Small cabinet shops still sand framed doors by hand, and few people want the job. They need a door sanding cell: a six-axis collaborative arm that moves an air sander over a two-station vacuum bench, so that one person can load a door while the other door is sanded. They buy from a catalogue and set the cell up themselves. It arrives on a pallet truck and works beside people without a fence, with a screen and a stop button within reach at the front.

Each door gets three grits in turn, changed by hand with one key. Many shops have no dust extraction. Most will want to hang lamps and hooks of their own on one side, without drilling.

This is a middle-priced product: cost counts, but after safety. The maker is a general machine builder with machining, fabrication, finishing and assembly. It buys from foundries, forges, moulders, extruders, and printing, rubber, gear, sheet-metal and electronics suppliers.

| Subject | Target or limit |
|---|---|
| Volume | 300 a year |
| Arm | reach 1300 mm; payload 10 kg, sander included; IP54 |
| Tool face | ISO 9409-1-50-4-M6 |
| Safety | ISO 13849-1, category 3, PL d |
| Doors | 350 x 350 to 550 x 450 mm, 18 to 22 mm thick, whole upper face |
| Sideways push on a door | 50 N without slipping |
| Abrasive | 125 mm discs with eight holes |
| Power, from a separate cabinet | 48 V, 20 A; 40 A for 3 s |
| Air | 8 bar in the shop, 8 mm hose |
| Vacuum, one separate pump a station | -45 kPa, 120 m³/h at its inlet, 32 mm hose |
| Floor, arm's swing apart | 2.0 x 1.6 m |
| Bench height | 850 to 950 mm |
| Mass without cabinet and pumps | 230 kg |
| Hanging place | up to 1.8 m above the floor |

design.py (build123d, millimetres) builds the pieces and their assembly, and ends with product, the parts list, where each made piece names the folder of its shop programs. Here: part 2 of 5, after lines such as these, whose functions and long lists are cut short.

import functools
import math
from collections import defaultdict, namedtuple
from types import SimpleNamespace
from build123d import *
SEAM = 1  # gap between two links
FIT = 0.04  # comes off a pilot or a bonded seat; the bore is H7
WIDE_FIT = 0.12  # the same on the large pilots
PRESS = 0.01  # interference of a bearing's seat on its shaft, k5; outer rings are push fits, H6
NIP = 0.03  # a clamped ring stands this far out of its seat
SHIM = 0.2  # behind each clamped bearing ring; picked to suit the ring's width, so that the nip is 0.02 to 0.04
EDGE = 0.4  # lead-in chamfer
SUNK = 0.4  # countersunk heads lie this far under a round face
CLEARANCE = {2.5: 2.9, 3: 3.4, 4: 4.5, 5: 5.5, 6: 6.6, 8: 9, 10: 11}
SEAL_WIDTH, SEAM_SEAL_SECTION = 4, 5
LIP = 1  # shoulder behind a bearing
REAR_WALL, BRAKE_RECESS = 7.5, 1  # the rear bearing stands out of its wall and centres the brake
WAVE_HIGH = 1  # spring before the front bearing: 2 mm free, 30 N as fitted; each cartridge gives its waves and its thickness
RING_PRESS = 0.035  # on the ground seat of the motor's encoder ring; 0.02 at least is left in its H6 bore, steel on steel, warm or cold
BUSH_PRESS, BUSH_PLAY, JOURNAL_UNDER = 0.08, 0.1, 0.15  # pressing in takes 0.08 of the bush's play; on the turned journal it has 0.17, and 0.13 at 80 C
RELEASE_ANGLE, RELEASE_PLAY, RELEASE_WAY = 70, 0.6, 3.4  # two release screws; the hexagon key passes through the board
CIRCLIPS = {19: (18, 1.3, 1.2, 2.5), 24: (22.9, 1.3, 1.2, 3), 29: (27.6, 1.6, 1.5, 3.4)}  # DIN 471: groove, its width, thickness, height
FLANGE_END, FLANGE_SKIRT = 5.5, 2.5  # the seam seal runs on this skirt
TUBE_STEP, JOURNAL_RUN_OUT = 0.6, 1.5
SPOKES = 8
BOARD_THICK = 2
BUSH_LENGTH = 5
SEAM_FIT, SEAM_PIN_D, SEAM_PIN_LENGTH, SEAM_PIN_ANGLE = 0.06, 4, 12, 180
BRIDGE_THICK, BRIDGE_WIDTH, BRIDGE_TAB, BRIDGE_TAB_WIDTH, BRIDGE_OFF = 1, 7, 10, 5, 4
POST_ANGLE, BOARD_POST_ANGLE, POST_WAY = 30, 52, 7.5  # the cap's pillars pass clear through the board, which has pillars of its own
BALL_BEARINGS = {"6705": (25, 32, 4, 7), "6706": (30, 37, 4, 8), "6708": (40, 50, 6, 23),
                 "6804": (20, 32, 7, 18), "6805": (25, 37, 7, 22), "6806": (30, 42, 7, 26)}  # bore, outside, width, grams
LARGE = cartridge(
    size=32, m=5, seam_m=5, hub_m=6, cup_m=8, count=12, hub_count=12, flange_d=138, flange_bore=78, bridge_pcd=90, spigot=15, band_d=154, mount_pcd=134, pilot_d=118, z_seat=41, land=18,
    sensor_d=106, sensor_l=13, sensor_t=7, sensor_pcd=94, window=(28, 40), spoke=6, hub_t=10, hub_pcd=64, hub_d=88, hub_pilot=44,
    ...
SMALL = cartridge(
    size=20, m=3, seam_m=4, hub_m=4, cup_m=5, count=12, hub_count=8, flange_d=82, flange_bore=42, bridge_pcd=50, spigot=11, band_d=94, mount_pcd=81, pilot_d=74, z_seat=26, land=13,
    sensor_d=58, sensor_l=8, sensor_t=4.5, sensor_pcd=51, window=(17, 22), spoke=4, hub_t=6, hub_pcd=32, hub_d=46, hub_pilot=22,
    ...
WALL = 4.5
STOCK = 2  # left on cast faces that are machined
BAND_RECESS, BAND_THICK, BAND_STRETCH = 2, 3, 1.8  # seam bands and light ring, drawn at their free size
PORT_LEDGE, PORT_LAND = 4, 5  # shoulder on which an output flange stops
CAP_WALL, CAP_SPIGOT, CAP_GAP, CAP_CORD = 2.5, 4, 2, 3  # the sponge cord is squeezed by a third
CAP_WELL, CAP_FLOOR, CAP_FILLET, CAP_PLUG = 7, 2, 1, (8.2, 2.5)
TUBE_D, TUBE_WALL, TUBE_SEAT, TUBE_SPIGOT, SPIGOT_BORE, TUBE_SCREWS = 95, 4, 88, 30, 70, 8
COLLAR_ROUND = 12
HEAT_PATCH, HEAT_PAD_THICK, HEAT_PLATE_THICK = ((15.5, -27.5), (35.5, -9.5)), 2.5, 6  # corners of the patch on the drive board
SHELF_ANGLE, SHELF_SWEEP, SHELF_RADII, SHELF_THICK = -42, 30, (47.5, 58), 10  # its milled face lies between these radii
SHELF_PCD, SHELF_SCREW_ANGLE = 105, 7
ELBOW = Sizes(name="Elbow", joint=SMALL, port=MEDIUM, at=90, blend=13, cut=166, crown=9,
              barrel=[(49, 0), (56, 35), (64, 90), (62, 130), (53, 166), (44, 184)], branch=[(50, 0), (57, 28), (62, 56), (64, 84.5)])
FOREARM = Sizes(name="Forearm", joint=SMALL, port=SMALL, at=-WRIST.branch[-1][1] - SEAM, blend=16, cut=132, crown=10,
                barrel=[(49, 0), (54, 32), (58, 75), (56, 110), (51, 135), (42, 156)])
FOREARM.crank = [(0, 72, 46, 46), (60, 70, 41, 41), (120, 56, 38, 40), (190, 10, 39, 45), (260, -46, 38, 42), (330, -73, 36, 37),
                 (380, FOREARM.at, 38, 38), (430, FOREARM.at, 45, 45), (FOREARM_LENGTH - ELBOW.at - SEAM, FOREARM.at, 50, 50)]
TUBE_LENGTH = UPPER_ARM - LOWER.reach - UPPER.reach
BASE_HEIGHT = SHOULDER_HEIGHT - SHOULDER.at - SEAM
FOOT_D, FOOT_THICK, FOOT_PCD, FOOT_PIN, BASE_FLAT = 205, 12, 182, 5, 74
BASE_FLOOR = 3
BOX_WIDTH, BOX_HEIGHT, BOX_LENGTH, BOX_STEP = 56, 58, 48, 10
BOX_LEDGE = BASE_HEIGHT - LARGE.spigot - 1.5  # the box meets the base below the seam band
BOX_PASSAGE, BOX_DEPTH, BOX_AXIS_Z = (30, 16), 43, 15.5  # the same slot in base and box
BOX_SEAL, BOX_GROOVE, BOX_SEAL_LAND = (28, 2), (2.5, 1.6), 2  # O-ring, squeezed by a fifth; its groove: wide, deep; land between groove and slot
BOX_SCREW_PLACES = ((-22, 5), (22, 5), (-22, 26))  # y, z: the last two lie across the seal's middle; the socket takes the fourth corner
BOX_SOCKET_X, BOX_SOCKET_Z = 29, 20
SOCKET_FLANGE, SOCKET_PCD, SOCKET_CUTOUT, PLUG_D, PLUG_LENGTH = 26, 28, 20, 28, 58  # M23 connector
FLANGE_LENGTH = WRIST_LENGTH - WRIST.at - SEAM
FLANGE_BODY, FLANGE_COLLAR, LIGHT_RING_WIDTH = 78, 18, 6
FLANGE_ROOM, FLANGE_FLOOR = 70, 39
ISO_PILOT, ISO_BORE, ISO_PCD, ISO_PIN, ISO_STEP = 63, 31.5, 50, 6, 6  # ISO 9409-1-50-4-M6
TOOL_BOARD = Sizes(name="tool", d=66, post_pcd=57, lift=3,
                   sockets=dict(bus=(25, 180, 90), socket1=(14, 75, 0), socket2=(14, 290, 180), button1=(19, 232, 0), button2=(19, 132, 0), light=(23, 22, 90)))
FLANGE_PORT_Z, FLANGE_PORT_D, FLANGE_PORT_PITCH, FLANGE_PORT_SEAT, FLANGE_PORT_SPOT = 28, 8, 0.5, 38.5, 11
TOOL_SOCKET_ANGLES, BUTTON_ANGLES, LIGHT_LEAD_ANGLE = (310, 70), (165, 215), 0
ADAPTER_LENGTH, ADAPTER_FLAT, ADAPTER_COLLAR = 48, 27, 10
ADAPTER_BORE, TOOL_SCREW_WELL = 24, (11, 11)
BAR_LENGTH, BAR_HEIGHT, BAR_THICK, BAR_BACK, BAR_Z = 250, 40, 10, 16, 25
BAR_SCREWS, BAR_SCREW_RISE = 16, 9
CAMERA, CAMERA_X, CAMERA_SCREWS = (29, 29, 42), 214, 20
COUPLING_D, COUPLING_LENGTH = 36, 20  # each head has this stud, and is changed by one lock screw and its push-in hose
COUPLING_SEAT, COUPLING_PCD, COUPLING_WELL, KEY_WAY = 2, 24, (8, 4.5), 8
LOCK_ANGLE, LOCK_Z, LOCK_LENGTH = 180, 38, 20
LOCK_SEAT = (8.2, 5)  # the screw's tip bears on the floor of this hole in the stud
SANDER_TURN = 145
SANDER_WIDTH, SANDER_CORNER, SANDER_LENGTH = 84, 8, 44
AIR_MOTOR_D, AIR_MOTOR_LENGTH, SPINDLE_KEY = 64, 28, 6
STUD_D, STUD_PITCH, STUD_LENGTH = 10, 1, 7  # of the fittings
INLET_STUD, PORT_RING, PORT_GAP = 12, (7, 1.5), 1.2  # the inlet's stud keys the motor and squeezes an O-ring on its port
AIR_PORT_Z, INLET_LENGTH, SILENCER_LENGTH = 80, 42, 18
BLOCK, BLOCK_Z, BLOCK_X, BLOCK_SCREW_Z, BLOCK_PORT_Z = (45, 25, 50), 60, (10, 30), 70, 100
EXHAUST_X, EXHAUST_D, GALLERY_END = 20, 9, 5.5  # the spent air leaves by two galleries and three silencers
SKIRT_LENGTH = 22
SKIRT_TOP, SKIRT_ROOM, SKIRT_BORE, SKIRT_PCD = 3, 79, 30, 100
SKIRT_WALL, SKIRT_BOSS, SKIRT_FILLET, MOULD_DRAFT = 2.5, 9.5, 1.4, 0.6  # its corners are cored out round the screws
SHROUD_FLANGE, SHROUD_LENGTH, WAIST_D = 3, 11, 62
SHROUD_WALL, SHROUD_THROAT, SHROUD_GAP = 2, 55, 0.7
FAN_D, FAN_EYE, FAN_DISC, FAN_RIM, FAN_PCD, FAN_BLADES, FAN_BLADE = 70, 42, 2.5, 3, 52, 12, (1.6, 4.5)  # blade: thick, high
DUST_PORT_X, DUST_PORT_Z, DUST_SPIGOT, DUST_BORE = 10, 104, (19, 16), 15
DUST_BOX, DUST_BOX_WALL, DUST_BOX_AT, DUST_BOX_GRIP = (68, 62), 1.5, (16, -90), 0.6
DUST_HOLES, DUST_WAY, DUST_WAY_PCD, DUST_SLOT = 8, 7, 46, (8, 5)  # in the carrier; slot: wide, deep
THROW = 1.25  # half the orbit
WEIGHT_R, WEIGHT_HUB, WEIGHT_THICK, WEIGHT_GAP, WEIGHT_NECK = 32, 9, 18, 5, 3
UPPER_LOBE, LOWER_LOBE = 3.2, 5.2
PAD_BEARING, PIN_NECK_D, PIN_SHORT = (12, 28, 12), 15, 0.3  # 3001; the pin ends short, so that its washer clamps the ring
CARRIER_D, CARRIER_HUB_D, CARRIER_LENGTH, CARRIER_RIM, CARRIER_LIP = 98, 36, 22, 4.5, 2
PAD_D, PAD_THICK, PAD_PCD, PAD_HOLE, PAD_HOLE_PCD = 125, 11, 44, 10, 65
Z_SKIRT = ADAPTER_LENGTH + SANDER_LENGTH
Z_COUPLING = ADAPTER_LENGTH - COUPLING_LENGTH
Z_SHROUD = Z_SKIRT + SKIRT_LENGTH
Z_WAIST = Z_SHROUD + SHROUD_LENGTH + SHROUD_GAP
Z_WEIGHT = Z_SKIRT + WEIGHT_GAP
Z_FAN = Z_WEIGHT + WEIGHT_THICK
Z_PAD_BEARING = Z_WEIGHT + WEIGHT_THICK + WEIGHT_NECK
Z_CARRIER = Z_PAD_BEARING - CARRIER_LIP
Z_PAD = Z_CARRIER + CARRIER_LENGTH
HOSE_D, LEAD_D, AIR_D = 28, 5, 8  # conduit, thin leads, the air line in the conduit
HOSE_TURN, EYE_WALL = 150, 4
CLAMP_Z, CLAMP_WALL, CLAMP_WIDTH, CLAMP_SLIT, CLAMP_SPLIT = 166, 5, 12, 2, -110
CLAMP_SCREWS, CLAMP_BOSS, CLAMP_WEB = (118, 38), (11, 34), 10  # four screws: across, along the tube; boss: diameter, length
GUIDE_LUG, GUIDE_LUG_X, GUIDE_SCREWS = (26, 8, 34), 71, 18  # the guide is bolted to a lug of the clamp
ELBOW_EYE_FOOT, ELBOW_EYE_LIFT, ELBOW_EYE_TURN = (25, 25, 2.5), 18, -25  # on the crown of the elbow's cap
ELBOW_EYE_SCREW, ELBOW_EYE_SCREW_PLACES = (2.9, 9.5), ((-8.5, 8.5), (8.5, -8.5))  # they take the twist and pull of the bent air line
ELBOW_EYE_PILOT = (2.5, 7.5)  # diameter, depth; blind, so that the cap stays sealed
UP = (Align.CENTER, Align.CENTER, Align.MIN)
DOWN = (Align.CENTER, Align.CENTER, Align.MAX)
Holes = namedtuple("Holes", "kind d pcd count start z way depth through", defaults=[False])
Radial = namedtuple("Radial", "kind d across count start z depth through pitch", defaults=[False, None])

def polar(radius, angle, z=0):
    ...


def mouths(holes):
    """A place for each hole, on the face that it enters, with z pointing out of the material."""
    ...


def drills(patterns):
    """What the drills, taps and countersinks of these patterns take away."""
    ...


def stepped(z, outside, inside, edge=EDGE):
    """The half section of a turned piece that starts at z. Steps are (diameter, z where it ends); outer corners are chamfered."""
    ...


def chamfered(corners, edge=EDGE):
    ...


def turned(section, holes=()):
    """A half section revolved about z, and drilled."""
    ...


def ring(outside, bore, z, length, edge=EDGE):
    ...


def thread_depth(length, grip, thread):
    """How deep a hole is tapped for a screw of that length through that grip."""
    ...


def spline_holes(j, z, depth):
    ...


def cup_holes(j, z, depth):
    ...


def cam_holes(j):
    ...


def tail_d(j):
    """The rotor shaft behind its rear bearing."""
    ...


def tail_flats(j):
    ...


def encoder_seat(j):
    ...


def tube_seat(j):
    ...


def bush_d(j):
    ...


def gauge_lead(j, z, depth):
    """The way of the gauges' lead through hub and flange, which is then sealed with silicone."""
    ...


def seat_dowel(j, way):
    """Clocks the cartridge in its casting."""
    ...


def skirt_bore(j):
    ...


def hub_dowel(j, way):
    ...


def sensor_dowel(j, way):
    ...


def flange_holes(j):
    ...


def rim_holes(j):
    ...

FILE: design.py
def output_hub(j):
    """It carries the output bearing's inner ring, and behind it the rim of the torque sensor."""
    spigot, end = 2 * j.window[1] + 1, j.z_sensor + 1.2
    section = stepped(j.z_roller - 2, [(j.hub_pilot - FIT, j.z_roller), (j.roller[0] + PRESS, j.z_shim + SHIM - NIP), (j.hub_d, j.z_shim + 1), (j.sensor_d, j.z_sensor), (spigot - FIT, end)],
                      [(j.tube[1], j.z_roller + 2), (j.tube[0] + FIT, j.z_sensor - 1), (spigot - 4, end)])
    return section, [flange_holes(j)._replace(kind="tap", d=j.hub_m, z=j.z_roller, depth=thread_depth(j.screws["flange"], j.z_roller - j.z_web, j.hub_m), through=False), hub_dowel(j, 1),
                     gauge_lead(j, j.z_roller, j.z_sensor - 1 - j.z_roller), rim_holes(j)._replace(kind="tap", d=j.m, z=j.z_sensor, depth=j.hub_t), sensor_dowel(j, -1)]


def make_output_hub(j):
    return turned(*output_hub(j))


def cup_taps(j):
    return cup_holes(j, j.z_seat, j.z_seat - j.z_spokes)._replace(kind="tap", d=j.cup_m, way=-1)


def torque_sensor(j):
    """It lies between the gear's cup and the output hub, so that its spokes pass torque only: the output bearing carries the link."""
    end = j.z_seat + j.boss_t - 0.5
    section = stepped(j.z_sensor, [(j.sensor_d, j.z_sensor + j.sensor_t), (j.boss_d, j.z_seat), (j.boss_bore - FIT, end)], [(2 * j.window[1] + 1, j.z_spokes), (j.tube[0] + 1, end)], 0.3)
    return section, [rim_holes(j), cup_taps(j), sensor_dowel(j, 1)._replace(depth=j.sensor_t, through=True)]


def sensor_window(j):
    """Radius, width, first angle and sweep of the slot between two spokes."""
    radius, width = sum(j.window) / 2, j.window[1] - j.window[0]
    first = math.degrees(math.asin((j.spoke + width) / 2 / radius))
    return radius, width, first, 360 / SPOKES - 2 * first


def make_torque_sensor(j):
    radius, width, first, sweep = sensor_window(j)
    disc = turned(*torque_sensor(j))
    with BuildSketch() as window:
        with BuildLine(mode=Mode.PRIVATE) as middle:
            CenterArc((0, 0), radius, first, sweep)
        SlotArc(middle.wire(), width)
    with BuildPart() as sensor:
        add(disc)
        with BuildSketch(Plane.XY.offset(j.z_sensor)):
            with PolarLocations(0, SPOKES):
                add(window.sketch)
        extrude(amount=j.sensor_t, mode=Mode.SUBTRACT)
    return sensor.part


def seam_holes(j, z):
    """The ring of countersunk holes by which a link is screwed to an output flange."""
    return Radial("sink", j.seam_m, j.band_d, j.count, 180 / j.count, z, (j.band_d - j.flange_d) / 2 + 0.5, True)


def seam_pin(j, z):
    """The hole, between two of those screws, for the pin that clocks a link on its flange."""
    return seam_holes(j, z)._replace(kind="ream", d=SEAM_PIN_D, count=1, start=SEAM_PIN_ANGLE)


def output_flange(j):
    """As turned. Its boss clamps the output bearing's inner ring on the hub."""
    section = stepped(j.z_flange, [(j.flange_d - SEAM_FIT, FLANGE_END)], [(j.flange_bore, j.z_web), (j.hub_pilot, j.z_roller), (skirt_bore(j), FLANGE_END)], 0.6)
    wall = (j.band_d - j.flange_d) / 2 - SUNK
    return section, [flange_holes(j), gauge_lead(j, j.z_web, j.z_roller - j.z_web), hub_dowel(j, -1), Holes("tap", 3, j.bridge_pcd, 3, -POST_ANGLE, j.z_flange, 1, thread_depth(6, BRIDGE_THICK, 3)),
                     Radial("tap", j.seam_m, j.flange_d, j.count, 180 / j.count, j.z_radial, thread_depth(j.screws["radial"], wall, j.seam_m)),
                     Radial("ream", SEAM_PIN_D, j.flange_d, 1, SEAM_PIN_ANGLE, j.z_radial, SEAM_PIN_LENGTH - wall + 0.3)]


def flange_recess(j):
    return skirt_bore(j) - 0.5


def make_output_flange(j):
    blank = turned(*output_flange(j))
    with BuildPart() as flange:
        add(blank)
        with BuildSketch(Plane.XY.offset(j.z_roller)):  # room for the bearing housing
            Circle(flange_recess(j) / 2)
            Circle(j.hub_d / 2, mode=Mode.SUBTRACT)
        extrude(amount=-j.lip_t - 1, mode=Mode.SUBTRACT)
    return flange.part


def cable_tube(j):
    """Its tail has a journal for the bush, and the seat of the output's encoder ring."""
    start, first, shoulder, end = j.z_roller + 2, j.z_tail - BUSH_LENGTH - 1, j.z_tail + 0.5, j.z_top + 1
    r, bore, journal, seat = (size / 2 for size in (*j.tube, j.tube[0] - JOURNAL_UNDER, tube_seat(j) - FIT))
    return chamfered([(r, start), (r, first - JOURNAL_RUN_OUT), (journal, first), (journal, shoulder), (seat, shoulder), (seat, end), (bore, end), (bore, start)], 0.2), []


def make_cable_tube(j):
    return turned(*cable_tube(j))


def end_shield(j):
    """Closes the grease room and carries the shaft seal. The front bearing slides in it, against the wave washer."""
    _, outside, width, _ = BALL_BEARINGS[j.front]
    end, floor = j.z_front + width, j.z_front - WAVE_HIGH
    section = stepped(j.z_shield - 2.5, [(j.pilot_d - 1, j.z_motor), (j.motor_d - FIT, j.z_motor + 2), (outside + 4, end)],
                      [(j.spline_d, j.z_shield), (math.ceil(j.teeth_d) + 1, j.z_shield + 1), (outside, floor - LIP), (outside - 4, floor), (outside, end)])
    return section, [spline_holes(j, j.z_shield, j.plate_t)]


def make_end_shield(j):
    return turned(*end_shield(j))


def lead_hole(j):
    return Radial("drill", j.lead_hole, j.motor_d + 5, 1, j.board.sockets["motor"][1], j.z_wall - j.lead_hole / 2 - 0.2, 5, True)


def motor_housing(j):
    """The rear bearing is clamped between its lip and the brake, and takes the cam's thrust both ways."""
    outside = BALL_BEARINGS[j.rear][1]
    section = stepped(j.z_motor, [(j.spline_d, j.z_motor + j.plate_t), (j.motor_d + 5, j.z_brake)],
                      [(j.motor_d, j.z_stack + j.stack), (j.motor_d - 2.4, j.z_wall), (outside - 3, j.z_rear - SHIM + NIP), (outside, j.z_brake)])
    return section, [spline_holes(j, j.z_motor, j.plate_t), Holes("tap", 3, j.brake_pcd, 3, POST_ANGLE + 60, j.z_brake, -1, REAR_WALL + 1), lead_hole(j)]


def make_motor_housing(j):
    return turned(*motor_housing(j))


def rotor_steps(j):
    """Diameter, end, and whether it is ground. The seal's track is smaller than the front bearing, which so passes clear over it."""
    front, rear = BALL_BEARINGS[j.front][0], BALL_BEARINGS[j.rear][0]
    return [(j.nose_d, j.z_front - 0.5, True), (front + PRESS, j.z_collar - 1, True), (front + 2.5, j.z_collar, False), (j.rotor_bore + 4, j.z_stack - 1, False),
            (j.rotor_bore - FIT, j.z_stack + j.stack + 1, False), (rear + 4, j.z_rear, False), (rear + PRESS, j.z_hub - 0.5, True), (tail_d(j), j.z_back + 1, True), (encoder_seat(j) + RING_PRESS, j.z_tail, True)]


def rotor_shaft(j, stock=0):
    """stock: what the lathe leaves on the ground seats."""
    section = stepped(j.z_nose, [(d + stock * ground, end) for d, end, ground in rotor_steps(j)], [(j.shaft_bore, j.z_tail - BUSH_LENGTH), (bush_d(j), j.z_tail)], 0.3)
    return section, [cam_holes(j)._replace(kind="tap", d=j.cam_m, z=j.z_nose, depth=thread_depth(j.screws["cam"], j.cam_web, j.cam_m), through=False)]


def make_rotor_shaft(j):
    blank, (groove, wide, _, _) = turned(*rotor_shaft(j)), CIRCLIPS[tail_d(j)]
    with BuildPart() as shaft:
        add(blank)
        with BuildSketch(Plane.XY.offset(j.z_clip)):  # DIN 471 groove
            Circle(tail_d(j))
            Circle(groove / 2, mode=Mode.SUBTRACT)
        extrude(amount=wide, mode=Mode.SUBTRACT)
        with BuildSketch(Plane.XY.offset(j.z_tail)):  # flats for the brake's hub
            with GridLocations(0, tail_flats(j) + 2, 1, 2):
                Rectangle(tail_d(j), 2)
        extrude(amount=-flats_length(j), mode=Mode.SUBTRACT)
    return shaft.part


def flats_length(j):
    return j.z_tail - j.z_hub + 0.3


def bridge_screws(pcd):
    return [polar(pcd / 2, a)[:2] for a in (POST_ANGLE, 180 - POST_ANGLE)]


def make_cable_bridge(pcd):
    """A strip with a tab bent up beside the axis. The wires are tied to one on each side of a joint, and twist between the two."""
    (x, y), t = bridge_screws(pcd)[0], BRIDGE_THICK
    with BuildPart() as bridge:
        with BuildSketch(Plane.YZ) as side:
            Polygon((BRIDGE_OFF, 0), (y, 0), (y, t), (BRIDGE_OFF + t, t), (BRIDGE_OFF + t, BRIDGE_TAB), (BRIDGE_OFF, BRIDGE_TAB), align=None)
            fillet(side.vertices().sort_by_distance((BRIDGE_OFF + t, t))[0], t)
            fillet(side.vertices().sort_by_distance((BRIDGE_OFF, 0))[0], 2 * t)
        extrude(amount=BRIDGE_TAB_WIDTH / 2, both=True)
        with BuildSketch():
            with Locations((0, y)):
                SlotCenterToCenter(2 * x, BRIDGE_WIDTH)
            with Locations(*bridge_screws(pcd)):
                Circle(CLEARANCE[3] / 2, mode=Mode.SUBTRACT)
        extrude(amount=t)
    return bridge.part


def socket_place(board, use):
    radius, angle, turn = board.sockets[use]
    return *(round(2 * v) / 2 for v in polar(radius, angle)[:2]), turn


def make_drive_board(board):
    with BuildPart() as pcb:
        with BuildSketch():
            Circle(board.d / 2)
            Circle(board.hole / 2, mode=Mode.SUBTRACT)
            with PolarLocations(board.post_pcd / 2, 3, POST_ANGLE):
                Circle(POST_WAY / 2, mode=Mode.SUBTRACT)
            with PolarLocations(board.post_pcd / 2, 3, BOARD_POST_ANGLE):
                Circle(1.6, mode=Mode.SUBTRACT)
            with PolarLocations(board.post_pcd / 2, 2, RELEASE_ANGLE):
                Circle(RELEASE_WAY / 2, mode=Mode.SUBTRACT)
        extrude(amount=BOARD_THICK)
    return pcb.part


def band_width(j):
    return j.spigot + 1


def band_bore(j):
    return j.band_d - BAND_STRETCH


def make_seam_band(j):
    return turned(ring(band_bore(j) + 2 * BAND_THICK, band_bore(j), 0, band_width(j), 0))


# ================================================================ housings and caps
BARREL_PLANE = Plane((0, 0, 0), x_dir=(0, -1, 0), z_dir=(-1, 0, 0))  # sketch x is the radius, sketch y the depth


def branch_plane(h):
    return Plane((0, 0, h.at), x_dir=(0, 0, 1), z_dir=(-1, 0, 0))


def branch_end(h):
    """The middle of the branch's end face, with z pointing out."""
    return Pos(0, h.reach, h.at) * Rot(-90, 0, 0)


def spun(plane, corners=(), curve=()):
    """A solid of revolution about the plane's y axis: through corners, or under a smooth curve."""
    with BuildPart() as body:
        with BuildSketch(plane):
            with BuildLine():
                if curve:
                    Spline(*curve)
                    Polyline(curve[-1], (0, curve[-1][1]), (0, curve[0][1]), curve[0])
                else:
                    Polyline(*corners, close=True)
            make_face()
        revolve(axis=Axis(plane.origin, plane.y_dir))
    return body.part


def barrel_radius(h, z):
    return Edge.make_spline([Vector(row) for row in h.barrel]).find_intersection_points(Axis((0, z, 0), (1, 0, 0)))[0].X


def cranked(rows, wall):
    with BuildPart() as limb:
        for before, (y, z, high, wide), after in zip(rows[:1] + rows, rows, rows[1:] + rows[-1:]):
            slope = (after[1] - before[1]) / (after[0] - before[0])
            with BuildSketch(Plane((0, y, z), x_dir=(0, 0, 1), z_dir=(0, 1, 0))):
                Ellipse(max(wide - wall * math.hypot(1, slope), high - wall), high - wall)
        loft()
    return limb.part


@functools.cache
def skin(h, wall=0):
    """Barrel and branch blended into one body; with a wall, the room inside it."""
    barrel = spun(BARREL_PLANE, curve=[(r - wall, z) for r, z in h.barrel])
    branch = cranked(h.crank, wall) if h is FOREARM else spun(branch_plane(h), curve=[(r - wall, y) for r, y in h.branch])
    with BuildPart() as body:
        add(barrel)
        add(branch)
        fillet(body.edges(Select.NEW), h.blend + wall)
    return body.part


def cap_seat(h):
    """Diameter of the spigot that centres the cap."""
    return math.floor(2 * (barrel_radius(h, h.cut + CAP_SPIGOT) - CAP_WALL - 0.4))


def cast_bores(h):
    """Radii of the three openings as cast: mouth, rear and branch."""
    return h.joint.mouth_d / 2 - STOCK, cap_seat(h) / 2 - 3, (h.port.flange_d / 2 - PORT_LEDGE - STOCK if h.port else SPIGOT_BORE / 2)


SHELF_Z = LARGE.z_top + HEAT_PAD_THICK
SHELF_TAPS = [Holes("tap", 3, SHELF_PCD, 1, SHELF_ANGLE + side * SHELF_SCREW_ANGLE, SHELF_Z, -1, thread_depth(12, HEAT_PLATE_THICK, 3)) for side in (-1, 1)]


def shelf(h):
    """The seat of the heat plate, as cast"""
    tip, rear, under = SHELF_RADII[0], cast_bores(h)[1], SHELF_Z - SHELF_THICK
    wall = barrel_radius(h, under)
    with BuildPart() as boss:
        with BuildSketch(Plane.XZ.rotated((0, 0, SHELF_ANGLE - SHELF_SWEEP / 2))):
            Polygon((tip, under), (wall, under - 3), (wall, h.cut), (rear + 1, h.cut), (rear + 1, SHELF_Z + STOCK), (tip, SHELF_Z + STOCK), align=None)
        revolve(axis=Axis.Z, revolution_arc=SHELF_SWEEP)
    return boss.part


@functools.cache
def room(h):
    """The hollow as cast, which leaves lands for the cartridge, the cap and the branch"""
    j, far = h.joint, 2 * h.barrel[0][0]
    mouth, rear, branch = cast_bores(h)
    pilot, land_end = j.pilot_d / 2 - STOCK, j.z_seat + j.land
    outer = barrel_radius(h, land_end) - 1
    neck = h.reach - (h.port.spigot + PORT_LAND if h.port else 7)
    lands = [spun(BARREL_PLANE, [(mouth, -1), (mouth, j.z_seat - STOCK - 1), (pilot, j.z_seat - STOCK), (pilot, land_end - 2), (pilot + 2, land_end), (outer, land_end + 2), (outer, -1)]),
             spun(BARREL_PLANE, [(rear, h.cut - 3), (rear, h.cut + CAP_SPIGOT), (0, h.cut + CAP_SPIGOT), (0, h.cut + far), (rear + 16, h.cut + far), (rear + 16, h.cut - 14)]),
             spun(branch_plane(h), [(branch, neck), (branch, h.reach + 1), (branch + (12 if h.port else 32), h.reach + 1), (branch + (12 if h.port else 32), neck - 6)])]
    if j is LARGE:
        lands.append(shelf(h))
    inside = skin(h, WALL)
    with BuildPart() as hollow:
        add(inside)
        for land in lands:
            add(land, mode=Mode.SUBTRACT)
    return hollow.part


def seat_holes(h):
    j = h.joint
    return [Holes("tap", j.m, j.mount_pcd, j.count, 0, j.z_seat, 1, thread_depth(j.screws["mount"], j.z_seat - j.z_clamp, j.m)), seat_dowel(j, 1)]


def branch_holes(h):
    """In the frame of the branch's end."""
    if h.port:
        return [holes(h.port, h.port.z_radial + SEAM) for holes in (seam_holes, seam_pin)]
    return [Radial("tap", 4, TUBE_SEAT, TUBE_SCREWS, 180 / TUBE_SCREWS, TUBE_SPIGOT / 2, (TUBE_SEAT - SPIGOT_BORE) / 2 + 0.5, True)]


def mouth_steps(j):
    """The bores of a housing's mouth (diameter, depth): for the seam seal, round the cartridge, and its pilot."""
    return [(j.flange_d + 2 * SEAM_SEAL_SECTION, 1 + SEAL_WIDTH), (j.mouth_d, j.z_seat), (j.pilot_d, j.z_seat + j.land + 0.5)]


def port_steps(j):
    return [(j.flange_d, j.spigot), (j.flange_d - 2 * PORT_LEDGE, j.spigot + PORT_LAND + 2)]


def bored(steps):
    """Half section of stepped bores; the first and the third are seats, and have a lead-in."""
    corners, top = [(0, 0)], 0
    for k, (d, depth) in enumerate(steps):
        corners += [(d / 2, top), (d / 2, depth)] if k % 2 else [(d / 2 + EDGE, top), (d / 2, top + EDGE), (d / 2, depth)]
        top = depth
    return corners + [(0, top)]


def make_housing(h):
    outside, hollow, seat = skin(h), room(h), cap_seat(h) / 2
    cuts = [spun(BARREL_PLANE, bored(mouth_steps(h.joint))),
            spun(BARREL_PLANE, [(seat, h.cut), (seat + 12, h.cut), (seat + 12, h.cut + 60), (0, h.cut + 60), (0, h.cut + CAP_SPIGOT), (seat, h.cut + CAP_SPIGOT)])]
    if h.port:
        band, start = h.port.band_d / 2, h.reach - band_width(h.port)
        cuts += [spun(branch_plane(h), [(r, h.reach - depth) for r, depth in bored(port_steps(h.port))]),
                 spun(branch_plane(h), [(band, start), (band + 8, start), (band + 8, h.reach), (band, h.reach)])]
    else:
        r, bore, end = (TUBE_SEAT - WIDE_FIT) / 2, SPIGOT_BORE / 2, h.reach + TUBE_SPIGOT
        spigot = spun(branch_plane(h), [(bore, h.reach), (r, h.reach), (r, end - EDGE), (r - EDGE, end), (bore, end)])
    holes = drills(seat_holes(h)) + [branch_end(h) * cutter for cutter in drills(branch_holes(h))]
    if h.joint is LARGE:
        cuts.append(turned(ring(2 * SHELF_RADII[1], 0, SHELF_Z, 2 * STOCK, 0)))
        holes += drills(SHELF_TAPS)
    with BuildPart() as casting:
        add(outside)
        if not h.port:
            fillet(casting.faces().sort_by(Axis.Y)[-1].edges(), COLLAR_ROUND)
        add(hollow, mode=Mode.SUBTRACT)
        if not h.port:
            add(spigot)
        for cut in cuts:
            add(cut, mode=Mode.SUBTRACT)
        add(holes, mode=Mode.SUBTRACT)
    return casting.part


def make_heat_plate():
    (x0, y0), (x1, y1) = HEAT_PATCH
    first, middle, last = (polar(SHELF_RADII[1] - 0.3, SHELF_ANGLE + side * (SHELF_SWEEP / 2 - 2))[:2] for side in (-1, 0, 1))
    with BuildPart() as plate:
        with BuildSketch() as outline:
            with BuildLine():
                Polyline(last, (x1, (y0 + y1) / 2), (x1, y1), (x0, y1), (x0, y0), first)
                ThreePointArc(first, middle, last)
            make_face()
            fillet(outline.vertices(), 1)
        extrude(amount=HEAT_PLATE_THICK)
        with Locations(*(polar(taps.pcd / 2, taps.start) for taps in SHELF_TAPS)):
            Hole(CLEARANCE[3] / 2)
    return plate.part


def make_heat_pad():
    """Soft as putty, and drawn as squeezed: the transistors sink into it, and it wets the copper between them."""
    (x0, y0), (x1, y1) = HEAT_PATCH
    with BuildPart() as pad:
        with Locations((x0, y0)):
            Box(x1 - x0, y1 - y0, HEAT_PAD_THICK, align=(Align.MIN, Align.MIN, Align.MAX))
    return pad.part


def cap_post(h):
    """Length of the standoffs between tie bridge and cap."""
    return 5 * int((h.barrel[-1][1] - h.joint.z_bridge - BRIDGE_THICK - CAP_FLOOR - CAP_PLUG[1] - 3.2) / 5)


def cap_body(h, wall):
    """The barrel's crown beyond the parting; with a wall, the room under it."""
    start, end = h.cut + CAP_GAP, h.barrel[-1][1] - wall
    depths = [start + (end - start) * k / 4 for k in range(5)]
    dome = spun(BARREL_PLANE, curve=[(barrel_radius(h, min(z, h.barrel[-1][1] - 0.01)) - 1.08 * wall, z) for z in depths])
    with BuildPart() as crown:
        add(dome)
        fillet(crown.faces().sort_by(Axis.Z)[-1].edges(), h.crown - wall)
    return crown.part


ELBOW_EYE_SEAT = Pos(0, 0, ELBOW.barrel[-1][1]) * Rot(0, 0, ELBOW_EYE_TURN)


def cap_wells(h, wall):
    """The three screw wells, and in the elbow's cap the two pilots for its hose eye; with a wall, the bosses round them."""
    floor = h.joint.z_bridge + BRIDGE_THICK + cap_post(h) + (0 if wall else CAP_FLOOR)
    with BuildPart() as wells:
        with Locations((0, 0, floor)):
            with PolarLocations(h.joint.board.post_pcd / 2, 3, POST_ANGLE):
                Cone(CAP_WELL / 2 + wall, CAP_WELL / 2 + wall + 0.4, 14, align=UP)
                if not wall:
                    Cylinder(CLEARANCE[3] / 2, CAP_FLOOR, align=DOWN)
        if h is ELBOW:
            pilot, depth = ELBOW_EYE_PILOT
            mouth, bottom = tapered(pilot + 2 * wall, depth + wall)
            with Locations(ELBOW_EYE_SEAT), Locations(*ELBOW_EYE_SCREW_PLACES):
                Cone(bottom, mouth, depth + wall, align=DOWN)
    return wells.part


def cap_room(h):
    inside, bosses = cap_body(h, CAP_WALL), cap_wells(h, 1.8)
    with BuildPart() as hollow:
        add(inside)
        add(bosses, mode=Mode.SUBTRACT)
        fillet(hollow.edges(Select.NEW), CAP_FILLET)
    return hollow.part


def make_cap(h):
    outside, hollow, wells = cap_body(h, 0), cap_room(h), cap_wells(h, 0)
    with BuildPart() as cap:
        add(outside)
        add(hollow, mode=Mode.SUBTRACT)
        add(wells, mode=Mode.SUBTRACT)
    return cap.part


def make_cap_plug():
    return turned(ring(CAP_PLUG[0], 0, -CAP_PLUG[1], CAP_PLUG[1], 0.3))


def arm_tube():
    seat = TUBE_SPIGOT + 1
    section = stepped(0, [(TUBE_D, TUBE_LENGTH)], [(TUBE_SEAT, seat), (TUBE_D - 2 * TUBE_WALL, TUBE_LENGTH - seat), (TUBE_SEAT, TUBE_LENGTH)])
    return section, [Radial("sink", 4, TUBE_D, TUBE_SCREWS, 180 / TUBE_SCREWS, z, TUBE_WALL, True) for z in (TUBE_SPIGOT / 2, TUBE_LENGTH - TUBE_SPIGOT / 2)]


def make_arm_tube():
    return turned(*arm_tube())

# ================================================================ base
def foot_bolts():
    return Holes("drill", CLEARANCE[8], FOOT_PCD, 4, 45, FOOT_THICK, -1, FOOT_THICK, True)


def foot_pins():
    return Holes("ream", FOOT_PIN, FOOT_PCD, 2, 90, FOOT_THICK, -1, FOOT_THICK, True)


def base():
    j, r = LARGE, LARGE.band_d / 2 + BAND_RECESS
    band, floor, ledge = BASE_HEIGHT - band_width(j), BASE_HEIGHT - j.spigot, j.flange_d / 2 - PORT_LEDGE
    section = chamfered([(0, 0), (FOOT_D / 2, 0), (FOOT_D / 2, FOOT_THICK - 3), (FOOT_D / 2 - 3, FOOT_THICK), (r + 4, FOOT_THICK), (r, FOOT_THICK + 6), (r, band), (j.band_d / 2, band),
                         (j.band_d / 2, BASE_HEIGHT), (j.flange_d / 2, BASE_HEIGHT), (j.flange_d / 2, floor), (ledge, floor), (ledge, BASE_FLOOR), (0, BASE_FLOOR)])
    return section, [foot_bolts(), foot_pins(), *(holes(j, BASE_HEIGHT + SEAM + j.z_radial) for holes in (seam_holes, seam_pin))]


BOX_SEATS = [Pos(BASE_FLAT, y, z) * Rot(0, 90, 0) for y, z in BOX_SCREW_PLACES]
BOX_TAP = Holes("tap", 4, 0, 1, 0, 0, -1, thread_depth(55, BOX_LENGTH, 4))


def make_base():
    blank, taps = turned(*base()), [seat * cutter for seat in BOX_SEATS for cutter in drills([BOX_TAP])]
    with BuildPart() as foot:
        add(blank)
        with Locations((BASE_FLAT, 0, 0)):
            Box(FOOT_D, FOOT_D, BASE_HEIGHT - band_width(LARGE), align=(Align.MIN, Align.CENTER, Align.MIN), mode=Mode.SUBTRACT)
        with BuildSketch(Plane.YZ.offset(BASE_FLAT)):
            with Locations((0, BOX_AXIS_Z)):
                SlotOverall(*BOX_PASSAGE)
        extrude(amount=-16, mode=Mode.SUBTRACT)
        add(taps, mode=Mode.SUBTRACT)
    return foot.part


SOCKET_FACE = Pos(BASE_FLAT + BOX_SOCKET_X, BOX_WIDTH / 2, BOX_SOCKET_Z) * Rot(-90, 0, 0)
SOCKET_HOLES = [Holes("drill", SOCKET_CUTOUT, 0, 1, 0, 0, -1, BOX_WIDTH / 2), Holes("tap", 2.5, SOCKET_PCD, 4, 45, 0, -1, thread_depth(8, 3, 2.5))]


def box_seal_line(out=0):
    """Length and width of the oval that lies so far outside the middle of the seal."""
    return [size + 2 * (BOX_SEAL_LAND + out) + BOX_GROOVE[0] for size in BOX_PASSAGE]


def make_connector_box():
    """Its face lies bare on the base's flat, which carries the earth across, round an O-ring."""
    holes = [SOCKET_FACE * cutter for cutter in drills(SOCKET_HOLES)]
    face = Plane.YZ.offset(BASE_FLAT)
    with BuildPart() as box:
        with BuildSketch(face):
            Rectangle(BOX_WIDTH, BOX_HEIGHT - BOX_WIDTH / 2, align=(Align.CENTER, Align.MIN))
            with Locations((0, BOX_HEIGHT - BOX_WIDTH / 2)):
                Circle(BOX_WIDTH / 2)
            with Locations(*BOX_SCREW_PLACES):
                Circle(CLEARANCE[4] / 2, mode=Mode.SUBTRACT)
        extrude(amount=BOX_LENGTH)
        with BuildSketch(face):
            with Locations((0, BOX_AXIS_Z)):
                SlotOverall(*BOX_PASSAGE)
        extrude(amount=BOX_DEPTH, mode=Mode.SUBTRACT)
        with BuildSketch(face):
            with Locations((0, BOX_AXIS_Z)):
                SlotOverall(*box_seal_line(BOX_GROOVE[0] / 2))
                SlotOverall(*box_seal_line(-BOX_GROOVE[0] / 2), mode=Mode.SUBTRACT)
        extrude(amount=BOX_GROOVE[1], mode=Mode.SUBTRACT)
        with BuildSketch(face):  # clears the seam band and the shoulder
            with Locations((0, BOX_LEDGE)):
                Rectangle(BOX_WIDTH, BOX_HEIGHT, align=(Align.CENTER, Align.MIN))
        extrude(amount=BOX_STEP, mode=Mode.SUBTRACT)
        add(holes, mode=Mode.SUBTRACT)
    return box.part


def make_box_seal():
    """A round O-ring, as it lies in its oval groove."""
    line = SlotOverall(*box_seal_line()).wire()
    with BuildPart() as seal:
        with BuildSketch(Plane(line @ 0, z_dir=line % 0)):
            Circle(BOX_SEAL[1] / 2)
        sweep(path=line)
    return seal.part


def make_base_socket():
    with BuildPart() as socket:
        with BuildSketch():
            RectangleRounded(SOCKET_FLANGE, SOCKET_FLANGE, 3)
            with PolarLocations(SOCKET_PCD / 2, 4, 45):
                Circle(1.35, mode=Mode.SUBTRACT)
        extrude(amount=3)
        Cylinder(11.5, 20, align=UP)
        Cylinder(SOCKET_CUTOUT / 2 - 0.1, 4, align=DOWN)
    return socket.part


def make_base_plug():
    r = PLUG_D / 2
    return turned(chamfered([(11.5, 8), (r, 8), (r, 26), (r - 2, 26), (r - 2, 50), (r - 1, 50), (r - 1, 58), (8, 8 + PLUG_LENGTH), (0, 8 + PLUG_LENGTH), (0, 20), (11.5, 20)]))


# ================================================================ flange unit
TOOL_BOARD_POSTS = Holes("tap", 3, TOOL_BOARD.post_pcd, 3, 0, FLANGE_FLOOR, 1, thread_depth(10, TOOL_BOARD.lift + BOARD_THICK, 3))
LIGHT_LEAD = Radial("drill", 3.5, SMALL.band_d, 1, LIGHT_LEAD_ANGLE, FLANGE_COLLAR - LIGHT_RING_WIDTH / 2, 11, True)


def flange_port(angle):
    """The spot face of a socket or button, with z pointing out."""
    return Rot(0, 0, angle) * Pos(FLANGE_PORT_SEAT, 0, FLANGE_PORT_Z) * Rot(0, 90, 0)


def tool_flange():
    j, step, ledge = SMALL, FLANGE_LENGTH - ISO_STEP, SMALL.flange_d / 2 - PORT_LEDGE
    section = chamfered([(j.flange_d / 2, 0), (j.band_d / 2, 0), (j.band_d / 2, FLANGE_COLLAR + 0.5), (FLANGE_BODY / 2, FLANGE_COLLAR + 4), (FLANGE_BODY / 2, step - 2), (FLANGE_BODY / 2 - 2, step),
                         (ISO_PILOT / 2, step), (ISO_PILOT / 2, FLANGE_LENGTH), (ISO_BORE / 2, FLANGE_LENGTH), (ISO_BORE / 2, step), (0, step), (0, FLANGE_FLOOR),
                         (FLANGE_ROOM / 2, FLANGE_FLOOR), (FLANGE_ROOM / 2, FLANGE_COLLAR), (ledge, FLANGE_COLLAR), (ledge, j.spigot), (j.flange_d / 2, j.spigot)])
    ports = [Radial(kind, d, FLANGE_BODY, 1, a, FLANGE_PORT_Z, depth, kind == "tap", FLANGE_PORT_PITCH) for a in TOOL_SOCKET_ANGLES + BUTTON_ANGLES
             for kind, d, depth in (("tap", FLANGE_PORT_D, 5), ("spot", FLANGE_PORT_SPOT, FLANGE_BODY / 2 - FLANGE_PORT_SEAT))]
    return section, [Holes("tap", 6, ISO_PCD, 4, 45, FLANGE_LENGTH, -1, 10), Holes("ream", ISO_PIN, ISO_PCD, 1, 180, FLANGE_LENGTH, -1, 6.5), TOOL_BOARD_POSTS,
                     seam_holes(j, -j.z_radial - SEAM), seam_pin(j, -j.z_radial - SEAM), LIGHT_LEAD, *ports]


def make_tool_flange():
    return turned(*tool_flange())


def make_light_ring():
    return turned(ring(band_bore(SMALL) + 2 * BAND_THICK, band_bore(SMALL), 0, LIGHT_RING_WIDTH))


def make_tool_board():
    with BuildPart() as pcb:
        with BuildSketch():
            Circle(TOOL_BOARD.d / 2)
            with PolarLocations(TOOL_BOARD.post_pcd / 2, 3, -TOOL_BOARD_POSTS.start):
                Circle(1.6, mode=Mode.SUBTRACT)
        extrude(amount=BOARD_THICK)
    return pcb.part


def make_board_spacer():
    return turned(ring(6, 3.2, 0, TOOL_BOARD.lift, 0))


def make_tool_socket():
    return turned(stepped(-7, [(FLANGE_PORT_D, 0), (10.5, 2.5), (8, 7)], [(0, 2), (5.5, 7)], 0.3))


def make_teach_button():
    return turned(stepped(-7, [(FLANGE_PORT_D, 0), (10.5, 1.5), (7, 2.5)], [(0, 2.5)], 0.3))


# ================================================================ sander and camera
TOOL_SCREWS = Holes("drill", CLEARANCE[6], ISO_PCD, 4, 45, ADAPTER_LENGTH, -1, ADAPTER_LENGTH, True)
TOOL_WELLS = TOOL_SCREWS._replace(d=TOOL_SCREW_WELL[0], depth=TOOL_SCREW_WELL[1], through=False)
LOCK_TAP = Radial("tap", 8, 2 * ADAPTER_FLAT, 1, LOCK_ANGLE, LOCK_Z, ADAPTER_FLAT - COUPLING_D / 2 + 1, True)
BAR_FACE = Pos(0, ADAPTER_FLAT, BAR_Z) * Rot(-90, 0, 0)
BAR_SEAT = BAR_FACE * Pos(0, BAR_SCREW_RISE, 0)
BAR_TAPS = Holes("tap", 6, BAR_SCREWS, 2, 0, 0, -1, thread_depth(20, BAR_THICK, 6))


def tool_adapter():
    section = stepped(-4, [(ISO_BORE - FIT, 0), (ISO_PILOT, ADAPTER_LENGTH)], [(ADAPTER_BORE, Z_COUPLING - 0.5), (COUPLING_D, ADAPTER_LENGTH)], 0.5)
    return section, [TOOL_SCREWS, Holes("ream", ISO_PIN, ISO_PCD, 1, 180, 0, 1, 6), LOCK_TAP]


def make_tool_adapter():
    blank, holes = turned(*tool_adapter()), drills([TOOL_WELLS]) + [BAR_SEAT * cutter for cutter in drills([BAR_TAPS])]
    with BuildPart() as adapter:
        add(blank)
        for angle, start in ((90, 0), (0, ADAPTER_COLLAR), (180, ADAPTER_COLLAR), (270, ADAPTER_COLLAR)):
            with Locations(Rot(0, 0, angle) * Pos(ADAPTER_FLAT, 0, start)):
                Box(ISO_PILOT, ISO_PILOT, ADAPTER_LENGTH, align=(Align.MIN, Align.CENTER, Align.MIN), mode=Mode.SUBTRACT)
        add(holes, mode=Mode.SUBTRACT)
    return adapter.part


def bar_holes():
    """x, y and diameter."""
    return [(side * BAR_SCREWS / 2, BAR_SCREW_RISE, CLEARANCE[6]) for side in (-1, 1)] + [(CAMERA_X, side * CAMERA_SCREWS / 2, CLEARANCE[3]) for side in (-1, 1)]


def make_camera_bar():
    with BuildPart() as bar:
        with Locations((-BAR_BACK, 0)):
            Box(BAR_LENGTH, BAR_HEIGHT, BAR_THICK, align=(Align.MIN, Align.CENTER, Align.MIN))
        for x, y, d in bar_holes():
            with Locations((x, y)):
                Hole(d / 2)
    return bar.part


def make_camera():
    """Its mounting side lies on z = 0, and it looks along -y."""
    wide, high, long = CAMERA
    with BuildPart() as camera:
        Box(wide, long, high, align=UP)
        fillet(camera.edges().filter_by(Axis.Y), 2)
        for d, reach in ((27, long / 2 + 26), (12, -long / 2 - 14)):  # lens, plug
            with BuildSketch(Plane.XZ):
                with Locations((0, high / 2)):
                    Circle(d / 2)
            extrude(amount=reach)
        with GridLocations(0, CAMERA_SCREWS, 1, 2):
            Cylinder(1.5, 7, align=UP, mode=Mode.SUBTRACT)
    return camera.part


COUPLING_SCREWS = Holes("drill", CLEARANCE[4], COUPLING_PCD, 4, LOCK_ANGLE - SANDER_TURN + 45, Z_COUPLING, 1, COUPLING_LENGTH + COUPLING_SEAT, True)
COUPLING_WELLS = COUPLING_SCREWS._replace(d=COUPLING_WELL[0], depth=COUPLING_WELL[1], through=False)
COUPLING_TAPS = COUPLING_SCREWS._replace(kind="tap", d=4, z=ADAPTER_LENGTH + COUPLING_SEAT, depth=thread_depth(25, COUPLING_SCREWS.depth - COUPLING_WELLS.depth, 4), through=False)


def coupling_stud():
    seat = Radial("spot", LOCK_SEAT[0], COUPLING_D, 1, LOCK_ANGLE - SANDER_TURN, LOCK_Z, LOCK_SEAT[1])
    return ring(COUPLING_D - FIT, 0, Z_COUPLING, COUPLING_SCREWS.depth, 0.6), [COUPLING_SCREWS, COUPLING_SCREWS._replace(d=KEY_WAY, pcd=0, count=1), seat]


def make_coupling_stud():
    section, holes = coupling_stud()
    return turned(section, holes + [COUPLING_WELLS])


SKIRT_SCREWS = Holes("tap", 4, SKIRT_PCD, 4, 45, Z_SKIRT, -1, thread_depth(35, SKIRT_LENGTH + SHROUD_FLANGE - SUNK, 4))
INLET_TAP = Radial("tap", STUD_D, SANDER_WIDTH, 1, 0, AIR_PORT_Z, (SANDER_WIDTH - AIR_MOTOR_D) / 2 + 1, True, STUD_PITCH)
INLET = mouths(INLET_TAP)[0]
Z_MOTOR_SEAT = Z_SKIRT - AIR_MOTOR_LENGTH + NIP


def on_front(x, z, out=0):
    """A place on the housing's side that carries the exhaust block, with z pointing out."""
    return Pos(x, SANDER_WIDTH / 2 + out, z) * Rot(-90, 0, 0)


def front_holes():
    """The exhaust and the block's two threads. The first two run into the motor's pocket."""
    def hole(kind, d, x, z):
        return on_front(x, z), Holes(kind, d, 0, 1, 0, 0, -1, SANDER_WIDTH / 2 - math.sqrt(AIR_MOTOR_D ** 2 / 4 - (x + d / 2) ** 2) + 0.5, True)

    near, far = BLOCK_X
    return [hole("drill", EXHAUST_D, EXHAUST_X, AIR_PORT_Z), hole("tap", 6, near, BLOCK_SCREW_Z), (on_front(far, BLOCK_SCREW_Z), Holes("tap", 6, 0, 1, 0, 0, -1, thread_depth(35, BLOCK[1], 6)))]


def make_sander_housing():
    holes = drills([COUPLING_TAPS, SKIRT_SCREWS, INLET_TAP]) + [at * drills([hole])[0] for at, hole in front_holes()]
    with BuildPart() as housing:
        with BuildSketch(Plane.XY.offset(ADAPTER_LENGTH)):
            RectangleRounded(SANDER_WIDTH, SANDER_WIDTH, SANDER_CORNER)
        extrude(amount=SANDER_LENGTH)
        for d, z, depth in ((COUPLING_D, ADAPTER_LENGTH, COUPLING_SEAT), (AIR_MOTOR_D, Z_MOTOR_SEAT, AIR_MOTOR_LENGTH), (KEY_WAY, ADAPTER_LENGTH, SANDER_LENGTH)):
            with Locations((0, 0, z)):
                Cylinder(d / 2, depth, align=UP, mode=Mode.SUBTRACT)
        levels = housing.edges().group_by(Axis.Z)
        chamfer(levels[0] + levels[-1], EDGE)
        add(holes, mode=Mode.SUBTRACT)
    return housing.part


BLOCK_MIDDLE = (SANDER_WIDTH + BLOCK[1]) / 2
BLOCK_PORTS = [  # three for silencers and one for the plug, each with the bore and depth of the gallery behind it
    *((on_front(x, BLOCK_PORT_Z, BLOCK[1]), (EXHAUST_D - 1, BLOCK[1] / 2)) for x in BLOCK_X),
    (Pos(BLOCK[0], BLOCK_MIDDLE, BLOCK_PORT_Z) * Rot(0, 90, 0), (EXHAUST_D, BLOCK[0] - BLOCK_X[0] + GALLERY_END)),
    (Pos(EXHAUST_X, BLOCK_MIDDLE, BLOCK_Z) * Rot(180, 0, 0), (EXHAUST_D - 0.5, BLOCK_PORT_Z - BLOCK_Z))]
BLOCK_THREAD = STUD_LENGTH + 2 * STUD_PITCH
BLOCK_HOLES = [(on_front(EXHAUST_X, AIR_PORT_Z) * Rot(180, 0, 0), Holes("drill", EXHAUST_D - 1, 0, 1, 0, 0, -1, BLOCK[1] / 2)),
               *((on_front(x, BLOCK_SCREW_Z, BLOCK[1]), Holes("drill", CLEARANCE[6], 0, 1, 0, 0, -1, BLOCK[1], True)) for x in BLOCK_X)]


def make_exhaust_block():
    holes = [at * drills([hole])[0] for at, hole in BLOCK_HOLES]
    with BuildPart() as block:
        with Locations((0, SANDER_WIDTH / 2, BLOCK_Z)):
            Box(*BLOCK, align=Align.MIN)
        for at, (bore, depth) in BLOCK_PORTS:
            with Locations(at):
                CounterBoreHole(bore / 2, STUD_D / 2, BLOCK_THREAD, depth)
        add(holes, mode=Mode.SUBTRACT)
    return block.part


def make_air_motor():
    floor = (AIR_MOTOR_D - SANDER_WIDTH) / 2 + INLET_STUD + PORT_GAP
    ports = [Radial("drill", d, AIR_MOTOR_D, 1, 0, AIR_PORT_Z, depth) for d, depth in ((STUD_D + 0.4, floor), (6.5, 8))]
    ports.append(Radial("drill", EXHAUST_D + 3, AIR_MOTOR_D, 1, math.degrees(math.acos(2 * EXHAUST_X / AIR_MOTOR_D)), AIR_PORT_Z, 8))
    return turned(stepped(Z_SKIRT - AIR_MOTOR_LENGTH, [(AIR_MOTOR_D - FIT, Z_SKIRT)], [(9, Z_SKIRT - 24), (14.1, Z_SKIRT)]), ports)


def make_air_spindle():
    """A hexagon key in its tail holds it while the counterweight is screwed on or off"""
    tail = Z_SKIRT - 23.9
    blank = turned(stepped(tail, [(14, Z_WEIGHT), (8, Z_WEIGHT + 8)], [(0, Z_WEIGHT + 8)]))
    with BuildPart() as spindle:
        add(blank)
        with BuildSketch(Plane.XY.offset(tail)):
            RegularPolygon(SPINDLE_KEY / 2, 6, major_radius=False)
        extrude(amount=SPINDLE_KEY, mode=Mode.SUBTRACT)
    return spindle.part


def make_fitting(length, bore, stud=STUD_LENGTH):
    """A push-in fitting, silencer or plug: a stud, a hexagon and a round body."""
    with BuildPart() as fitting:
        Cylinder(STUD_D / 2, stud, align=DOWN)
        with BuildSketch():
            RegularPolygon(7, 6, major_radius=False)
        extrude(amount=min(6, length - 1))
        Cylinder(6.8, length, align=UP)
        chamfer(fitting.faces().sort_by(Axis.Z)[-1].edges(), 0.8)
        if bore:
            Hole(bore / 2)
    return fitting.part


DUST_PORT = Pos(DUST_PORT_X, -SANDER_WIDTH / 2, DUST_PORT_Z) * Rot(90, 0, 0)


def tapered(d, length):
    """The radii at both ends of a round with draft."""
    return d / 2, d / 2 - length * math.tan(math.radians(MOULD_DRAFT))


def skirt_room():
    """The fan's chamber, and in each corner a pocket and a screw hole."""
    inside = SANDER_WIDTH - 2 * SKIRT_WALL
    with BuildPart() as room:
        with BuildSketch(Plane.XY.offset(Z_SHROUD)) as pockets:
            RectangleRounded(inside, inside, SANDER_CORNER - SKIRT_WALL)
            Circle(SKIRT_ROOM / 2 + SKIRT_WALL, mode=Mode.SUBTRACT)
            with PolarLocations(SKIRT_PCD / 2, 4, SKIRT_SCREWS.start):
                Circle(SKIRT_BOSS / 2, mode=Mode.SUBTRACT)
            fillet(pockets.vertices(), SKIRT_FILLET)
            Circle(SKIRT_ROOM / 2)
        extrude(amount=SKIRT_TOP - SKIRT_LENGTH, taper=MOULD_DRAFT)
        with Locations(Pos(0, 0, Z_SHROUD) * Rot(180, 0, 0)):
            Cylinder(SKIRT_BORE / 2, SKIRT_LENGTH, align=UP)
            with PolarLocations(SKIRT_PCD / 2, 4, SKIRT_SCREWS.start):
                Cone(*tapered(CLEARANCE[4] + 0.4, SKIRT_LENGTH), SKIRT_LENGTH, align=UP)
    return room.part


def dust_bore():
    with BuildPart() as bore:
        with Locations(DUST_PORT * Rot(180, 0, 0)):
            Cone(*tapered(DUST_BORE, 2 * DUST_SPIGOT[1]), 2 * DUST_SPIGOT[1])
    return bore.part


def make_dust_skirt():
    """It is the fan's chamber, keeps fingers from the counterweight, and holds the air motor in"""
    hollows = [skirt_room(), dust_bore()]
    with BuildPart() as skirt:
        with BuildSketch(Plane.XY.offset(Z_SHROUD)):
            RectangleRounded(SANDER_WIDTH, SANDER_WIDTH, SANDER_CORNER)
        extrude(amount=-SKIRT_LENGTH, taper=MOULD_DRAFT)
        with Locations(DUST_PORT * Pos(0, 0, -1)):
            Cone(*tapered(DUST_SPIGOT[0], DUST_SPIGOT[1] + 1), DUST_SPIGOT[1] + 1, align=UP)
        chamfer(skirt.faces().sort_by(Axis.Y)[0].edges(), EDGE)
        for hollow in hollows:
            add(hollow, mode=Mode.SUBTRACT)
    return skirt.part


SHROUD_SCREWS = SKIRT_SCREWS._replace(kind="sink", z=Z_SHROUD + SHROUD_FLANGE, depth=SHROUD_FLANGE, through=True)


def shroud_room():
    end, room, waist, throat = Z_SHROUD + SHROUD_LENGTH, SKIRT_ROOM / 2, WAIST_D / 2, SHROUD_THROAT / 2
    return turned([(0, Z_SHROUD), (room, Z_SHROUD), (room, Z_SHROUD + SHROUD_WALL), (waist, end - SHROUD_WALL), (throat, end - SHROUD_WALL), (throat, end), (0, end)])


def make_fan_shroud():
    """It narrows to the waist, where it all but touches the carrier, so that the fan draws through the pad."""
    hollows = [shroud_room(), *drills([SHROUD_SCREWS])]
    with BuildPart() as shroud:
        with BuildSketch(Plane.XY.offset(Z_SHROUD)):
            RectangleRounded(SANDER_WIDTH, SANDER_WIDTH, SANDER_CORNER)
        extrude(amount=SHROUD_FLANGE, taper=MOULD_DRAFT)
        with Locations((0, 0, Z_SHROUD + SHROUD_FLANGE)):
            Cone(SKIRT_ROOM / 2 + SHROUD_WALL, WAIST_D / 2 + 0.5, SHROUD_LENGTH - SHROUD_FLANGE, align=UP)
        add(hollows, mode=Mode.SUBTRACT)
    return shroud.part


FAN_SCREWS = Holes("sink", 3, FAN_PCD, 2, 90, Z_FAN + FAN_DISC, -1, FAN_DISC, True)
FAN_TAPS = Holes("tap", 3, FAN_PCD, 2, 90, Z_FAN, -1, thread_depth(8, FAN_DISC - SUNK, 3))


def make_dust_fan():
    """Its rim centres it on the counterweight"""
    eye, tip, seat, root, (thick, high) = FAN_EYE / 2, FAN_D / 2, WEIGHT_R + 0.2, Z_FAN + FAN_DISC, FAN_BLADE
    disc = turned([(eye, Z_FAN), (seat, Z_FAN), (seat, Z_FAN - FAN_RIM), (tip, Z_FAN - FAN_RIM), (tip, root), (eye, root)], [FAN_SCREWS])
    sweep = turned([(eye, root), (tip, root), (tip, root + 0.5), (tip - 6, root + high), (eye, root + high)])
    with BuildPart() as fan:
        with BuildSketch(Plane.XY.offset(root)), PolarLocations((eye + tip) / 2, FAN_BLADES, 180 / FAN_BLADES):
            Rectangle(tip - eye + 2, thick)
        extrude(amount=high, taper=2 * MOULD_DRAFT)
        add(sweep, mode=Mode.INTERSECT)
        add(disc)
    return fan.part


def make_dust_box():
    """Its neck is pushed on the skirt's spigot, and the air leaves by the slots in its lid. The pleated filter under them is left out"""
    (d, high), (spigot, reach), wall = DUST_BOX, DUST_SPIGOT, DUST_BOX_WALL
    bottom = DUST_PORT_Z + spigot / 2 + 3 * wall
    with BuildPart() as box:
        with Locations((*DUST_BOX_AT, bottom)):
            Cylinder(d / 2, high, align=DOWN)
        fillet(box.edges().filter_by(GeomType.CIRCLE), wall)
        with Locations(DUST_PORT):
            Cylinder(spigot / 2 + 2 * wall, reach + 6, align=UP)
            Cone(*tapered(spigot - DUST_BOX_GRIP, reach + 6), reach + 6, align=UP, mode=Mode.SUBTRACT)
        with Locations((*DUST_BOX_AT, bottom - wall)):
            Cylinder(d / 2 - wall, high - 2 * wall, align=DOWN, mode=Mode.SUBTRACT)
        with BuildSketch(Plane((*DUST_BOX_AT, bottom - high))):
            with PolarLocations(0.28 * d, 12):
                SlotOverall(0.3 * d, 3)
        extrude(amount=wall, mode=Mode.SUBTRACT)
    return box.part


SPINDLE_TAP = Holes("tap", 8, 0, 1, 0, Z_WEIGHT, 1, 10)
PIN_TAP = Holes("tap", 5, 2 * THROW, 1, 0, Z_PAD_BEARING + PAD_BEARING[2] - PIN_SHORT, -1, thread_depth(8, 1 + PIN_SHORT, 5))


def make_counterweight():
    """Two lobes cancel the orbiting pad's force and its couple: the lower lies opposite the eccentric pin, the upper on its side"""
    taps = drills([SPINDLE_TAP, PIN_TAP, FAN_TAPS])
    with BuildPart() as weight:
        with BuildSketch(Plane.XY.offset(Z_WEIGHT)):
            Circle(WEIGHT_R)
        extrude(amount=WEIGHT_THICK)
        with Locations(Pos(WEIGHT_HUB, 0, Z_WEIGHT + UPPER_LOBE), Pos(-WEIGHT_HUB, 0, Z_WEIGHT + WEIGHT_THICK - LOWER_LOBE) * Rot(0, 180, 0)):
            Box(WEIGHT_R, 2 * WEIGHT_R, WEIGHT_THICK, align=(Align.MIN, Align.CENTER, Align.MIN), mode=Mode.SUBTRACT)
        with Locations((THROW, 0, Z_WEIGHT + WEIGHT_THICK)):
            Cylinder(PIN_NECK_D / 2, WEIGHT_NECK, align=UP)
            Cylinder((PAD_BEARING[0] + PRESS) / 2, WEIGHT_NECK + PAD_BEARING[2] - PIN_SHORT, align=UP)
        chamfer(weight.faces().sort_by(Axis.Z)[-1].edges(), EDGE)
        add(taps, mode=Mode.SUBTRACT)
    return weight.part


PAD_SCREWS = Holes("tap", 4, PAD_PCD, 4, 45, Z_PAD, -1, Z_PAD - Z_WAIST, True)
DUST_WAYS = Holes("drill", DUST_WAY, DUST_WAY_PCD, DUST_HOLES, 180 / DUST_HOLES, Z_PAD, -1, Z_PAD - Z_WAIST, True)


def pad_carrier():
    seat, end = (PAD_BEARING[1] - FIT) / 2, Z_PAD_BEARING + PAD_BEARING[2]
    section = chamfered([(seat - 2, Z_CARRIER), (CARRIER_HUB_D / 2, Z_CARRIER), (CARRIER_HUB_D / 2, Z_WAIST), (WAIST_D / 2, Z_WAIST), (CARRIER_D / 2, Z_PAD - CARRIER_RIM), (CARRIER_D / 2, Z_PAD),
                         (seat + 1, Z_PAD), (seat + 1, end), (seat, end), (seat, Z_PAD_BEARING), (seat - 2, Z_PAD_BEARING)])
    return section, [PAD_SCREWS, DUST_WAYS]


def make_pad_carrier():
    """A slot leads from each hole of the pad inward to a bore that opens into the shroud"""
    blank = turned(*pad_carrier())
    with BuildPart() as carrier:
        add(blank)
        with BuildSketch(Plane.XY.offset(Z_PAD)):
            with PolarLocations((DUST_WAY_PCD + PAD_HOLE_PCD) / 4, DUST_HOLES, DUST_WAYS.start):
                SlotCenterToCenter((PAD_HOLE_PCD - DUST_WAY_PCD) / 2, DUST_SLOT[0])
        extrude(amount=-DUST_SLOT[1], mode=Mode.SUBTRACT)
    return carrier.part


def pad_spacer():
    """The pad's plate presses it on the bearing's outer ring, which so takes the sanding force"""
    z = Z_PAD_BEARING + PAD_BEARING[2]
    return ring(PAD_BEARING[1] + 1.7, PAD_BEARING[1] - 4, z, Z_PAD - z + NIP), []


def make_pad_spacer():
    return turned(*pad_spacer())


def make_pad():
    end = Z_PAD + PAD_THICK
    holes = [Holes("drill", CLEARANCE[4], PAD_PCD, 4, 45, end, -1, PAD_THICK), Holes("drill", 9, PAD_PCD, 4, 45, end, -1, PAD_THICK - 4),
             DUST_WAYS._replace(d=PAD_HOLE, pcd=PAD_HOLE_PCD, z=end, depth=PAD_THICK)]
    return turned([(0, Z_PAD), (PAD_D / 2 - 3, Z_PAD), (PAD_D / 2, end - 1), (PAD_D / 2, end), (0, end)], holes)


# ================================================================ hose bands
def make_hose_eye():
    """About z, with both mouths rounded."""
    with BuildPart() as eye:
        Cylinder(HOSE_D / 2 + EYE_WALL, CLAMP_WIDTH)
        Hole(HOSE_D / 2)
        fillet(eye.edges().filter_by(GeomType.CIRCLE), 1.5)
    return eye.part


GUIDE_SEATS = [Pos(GUIDE_LUG_X, 0, side * GUIDE_SCREWS / 2) * Rot(90, 0, 0) for side in (-1, 1)]
CLAMP_SEATS = [Rot(0, 0, CLAMP_SPLIT) * Pos(x * CLAMP_SCREWS[0] / 2, 0, z * CLAMP_SCREWS[1] / 2) * Rot(-90, 0, 0) for x in (-1, 1) for z in (-1, 1)]
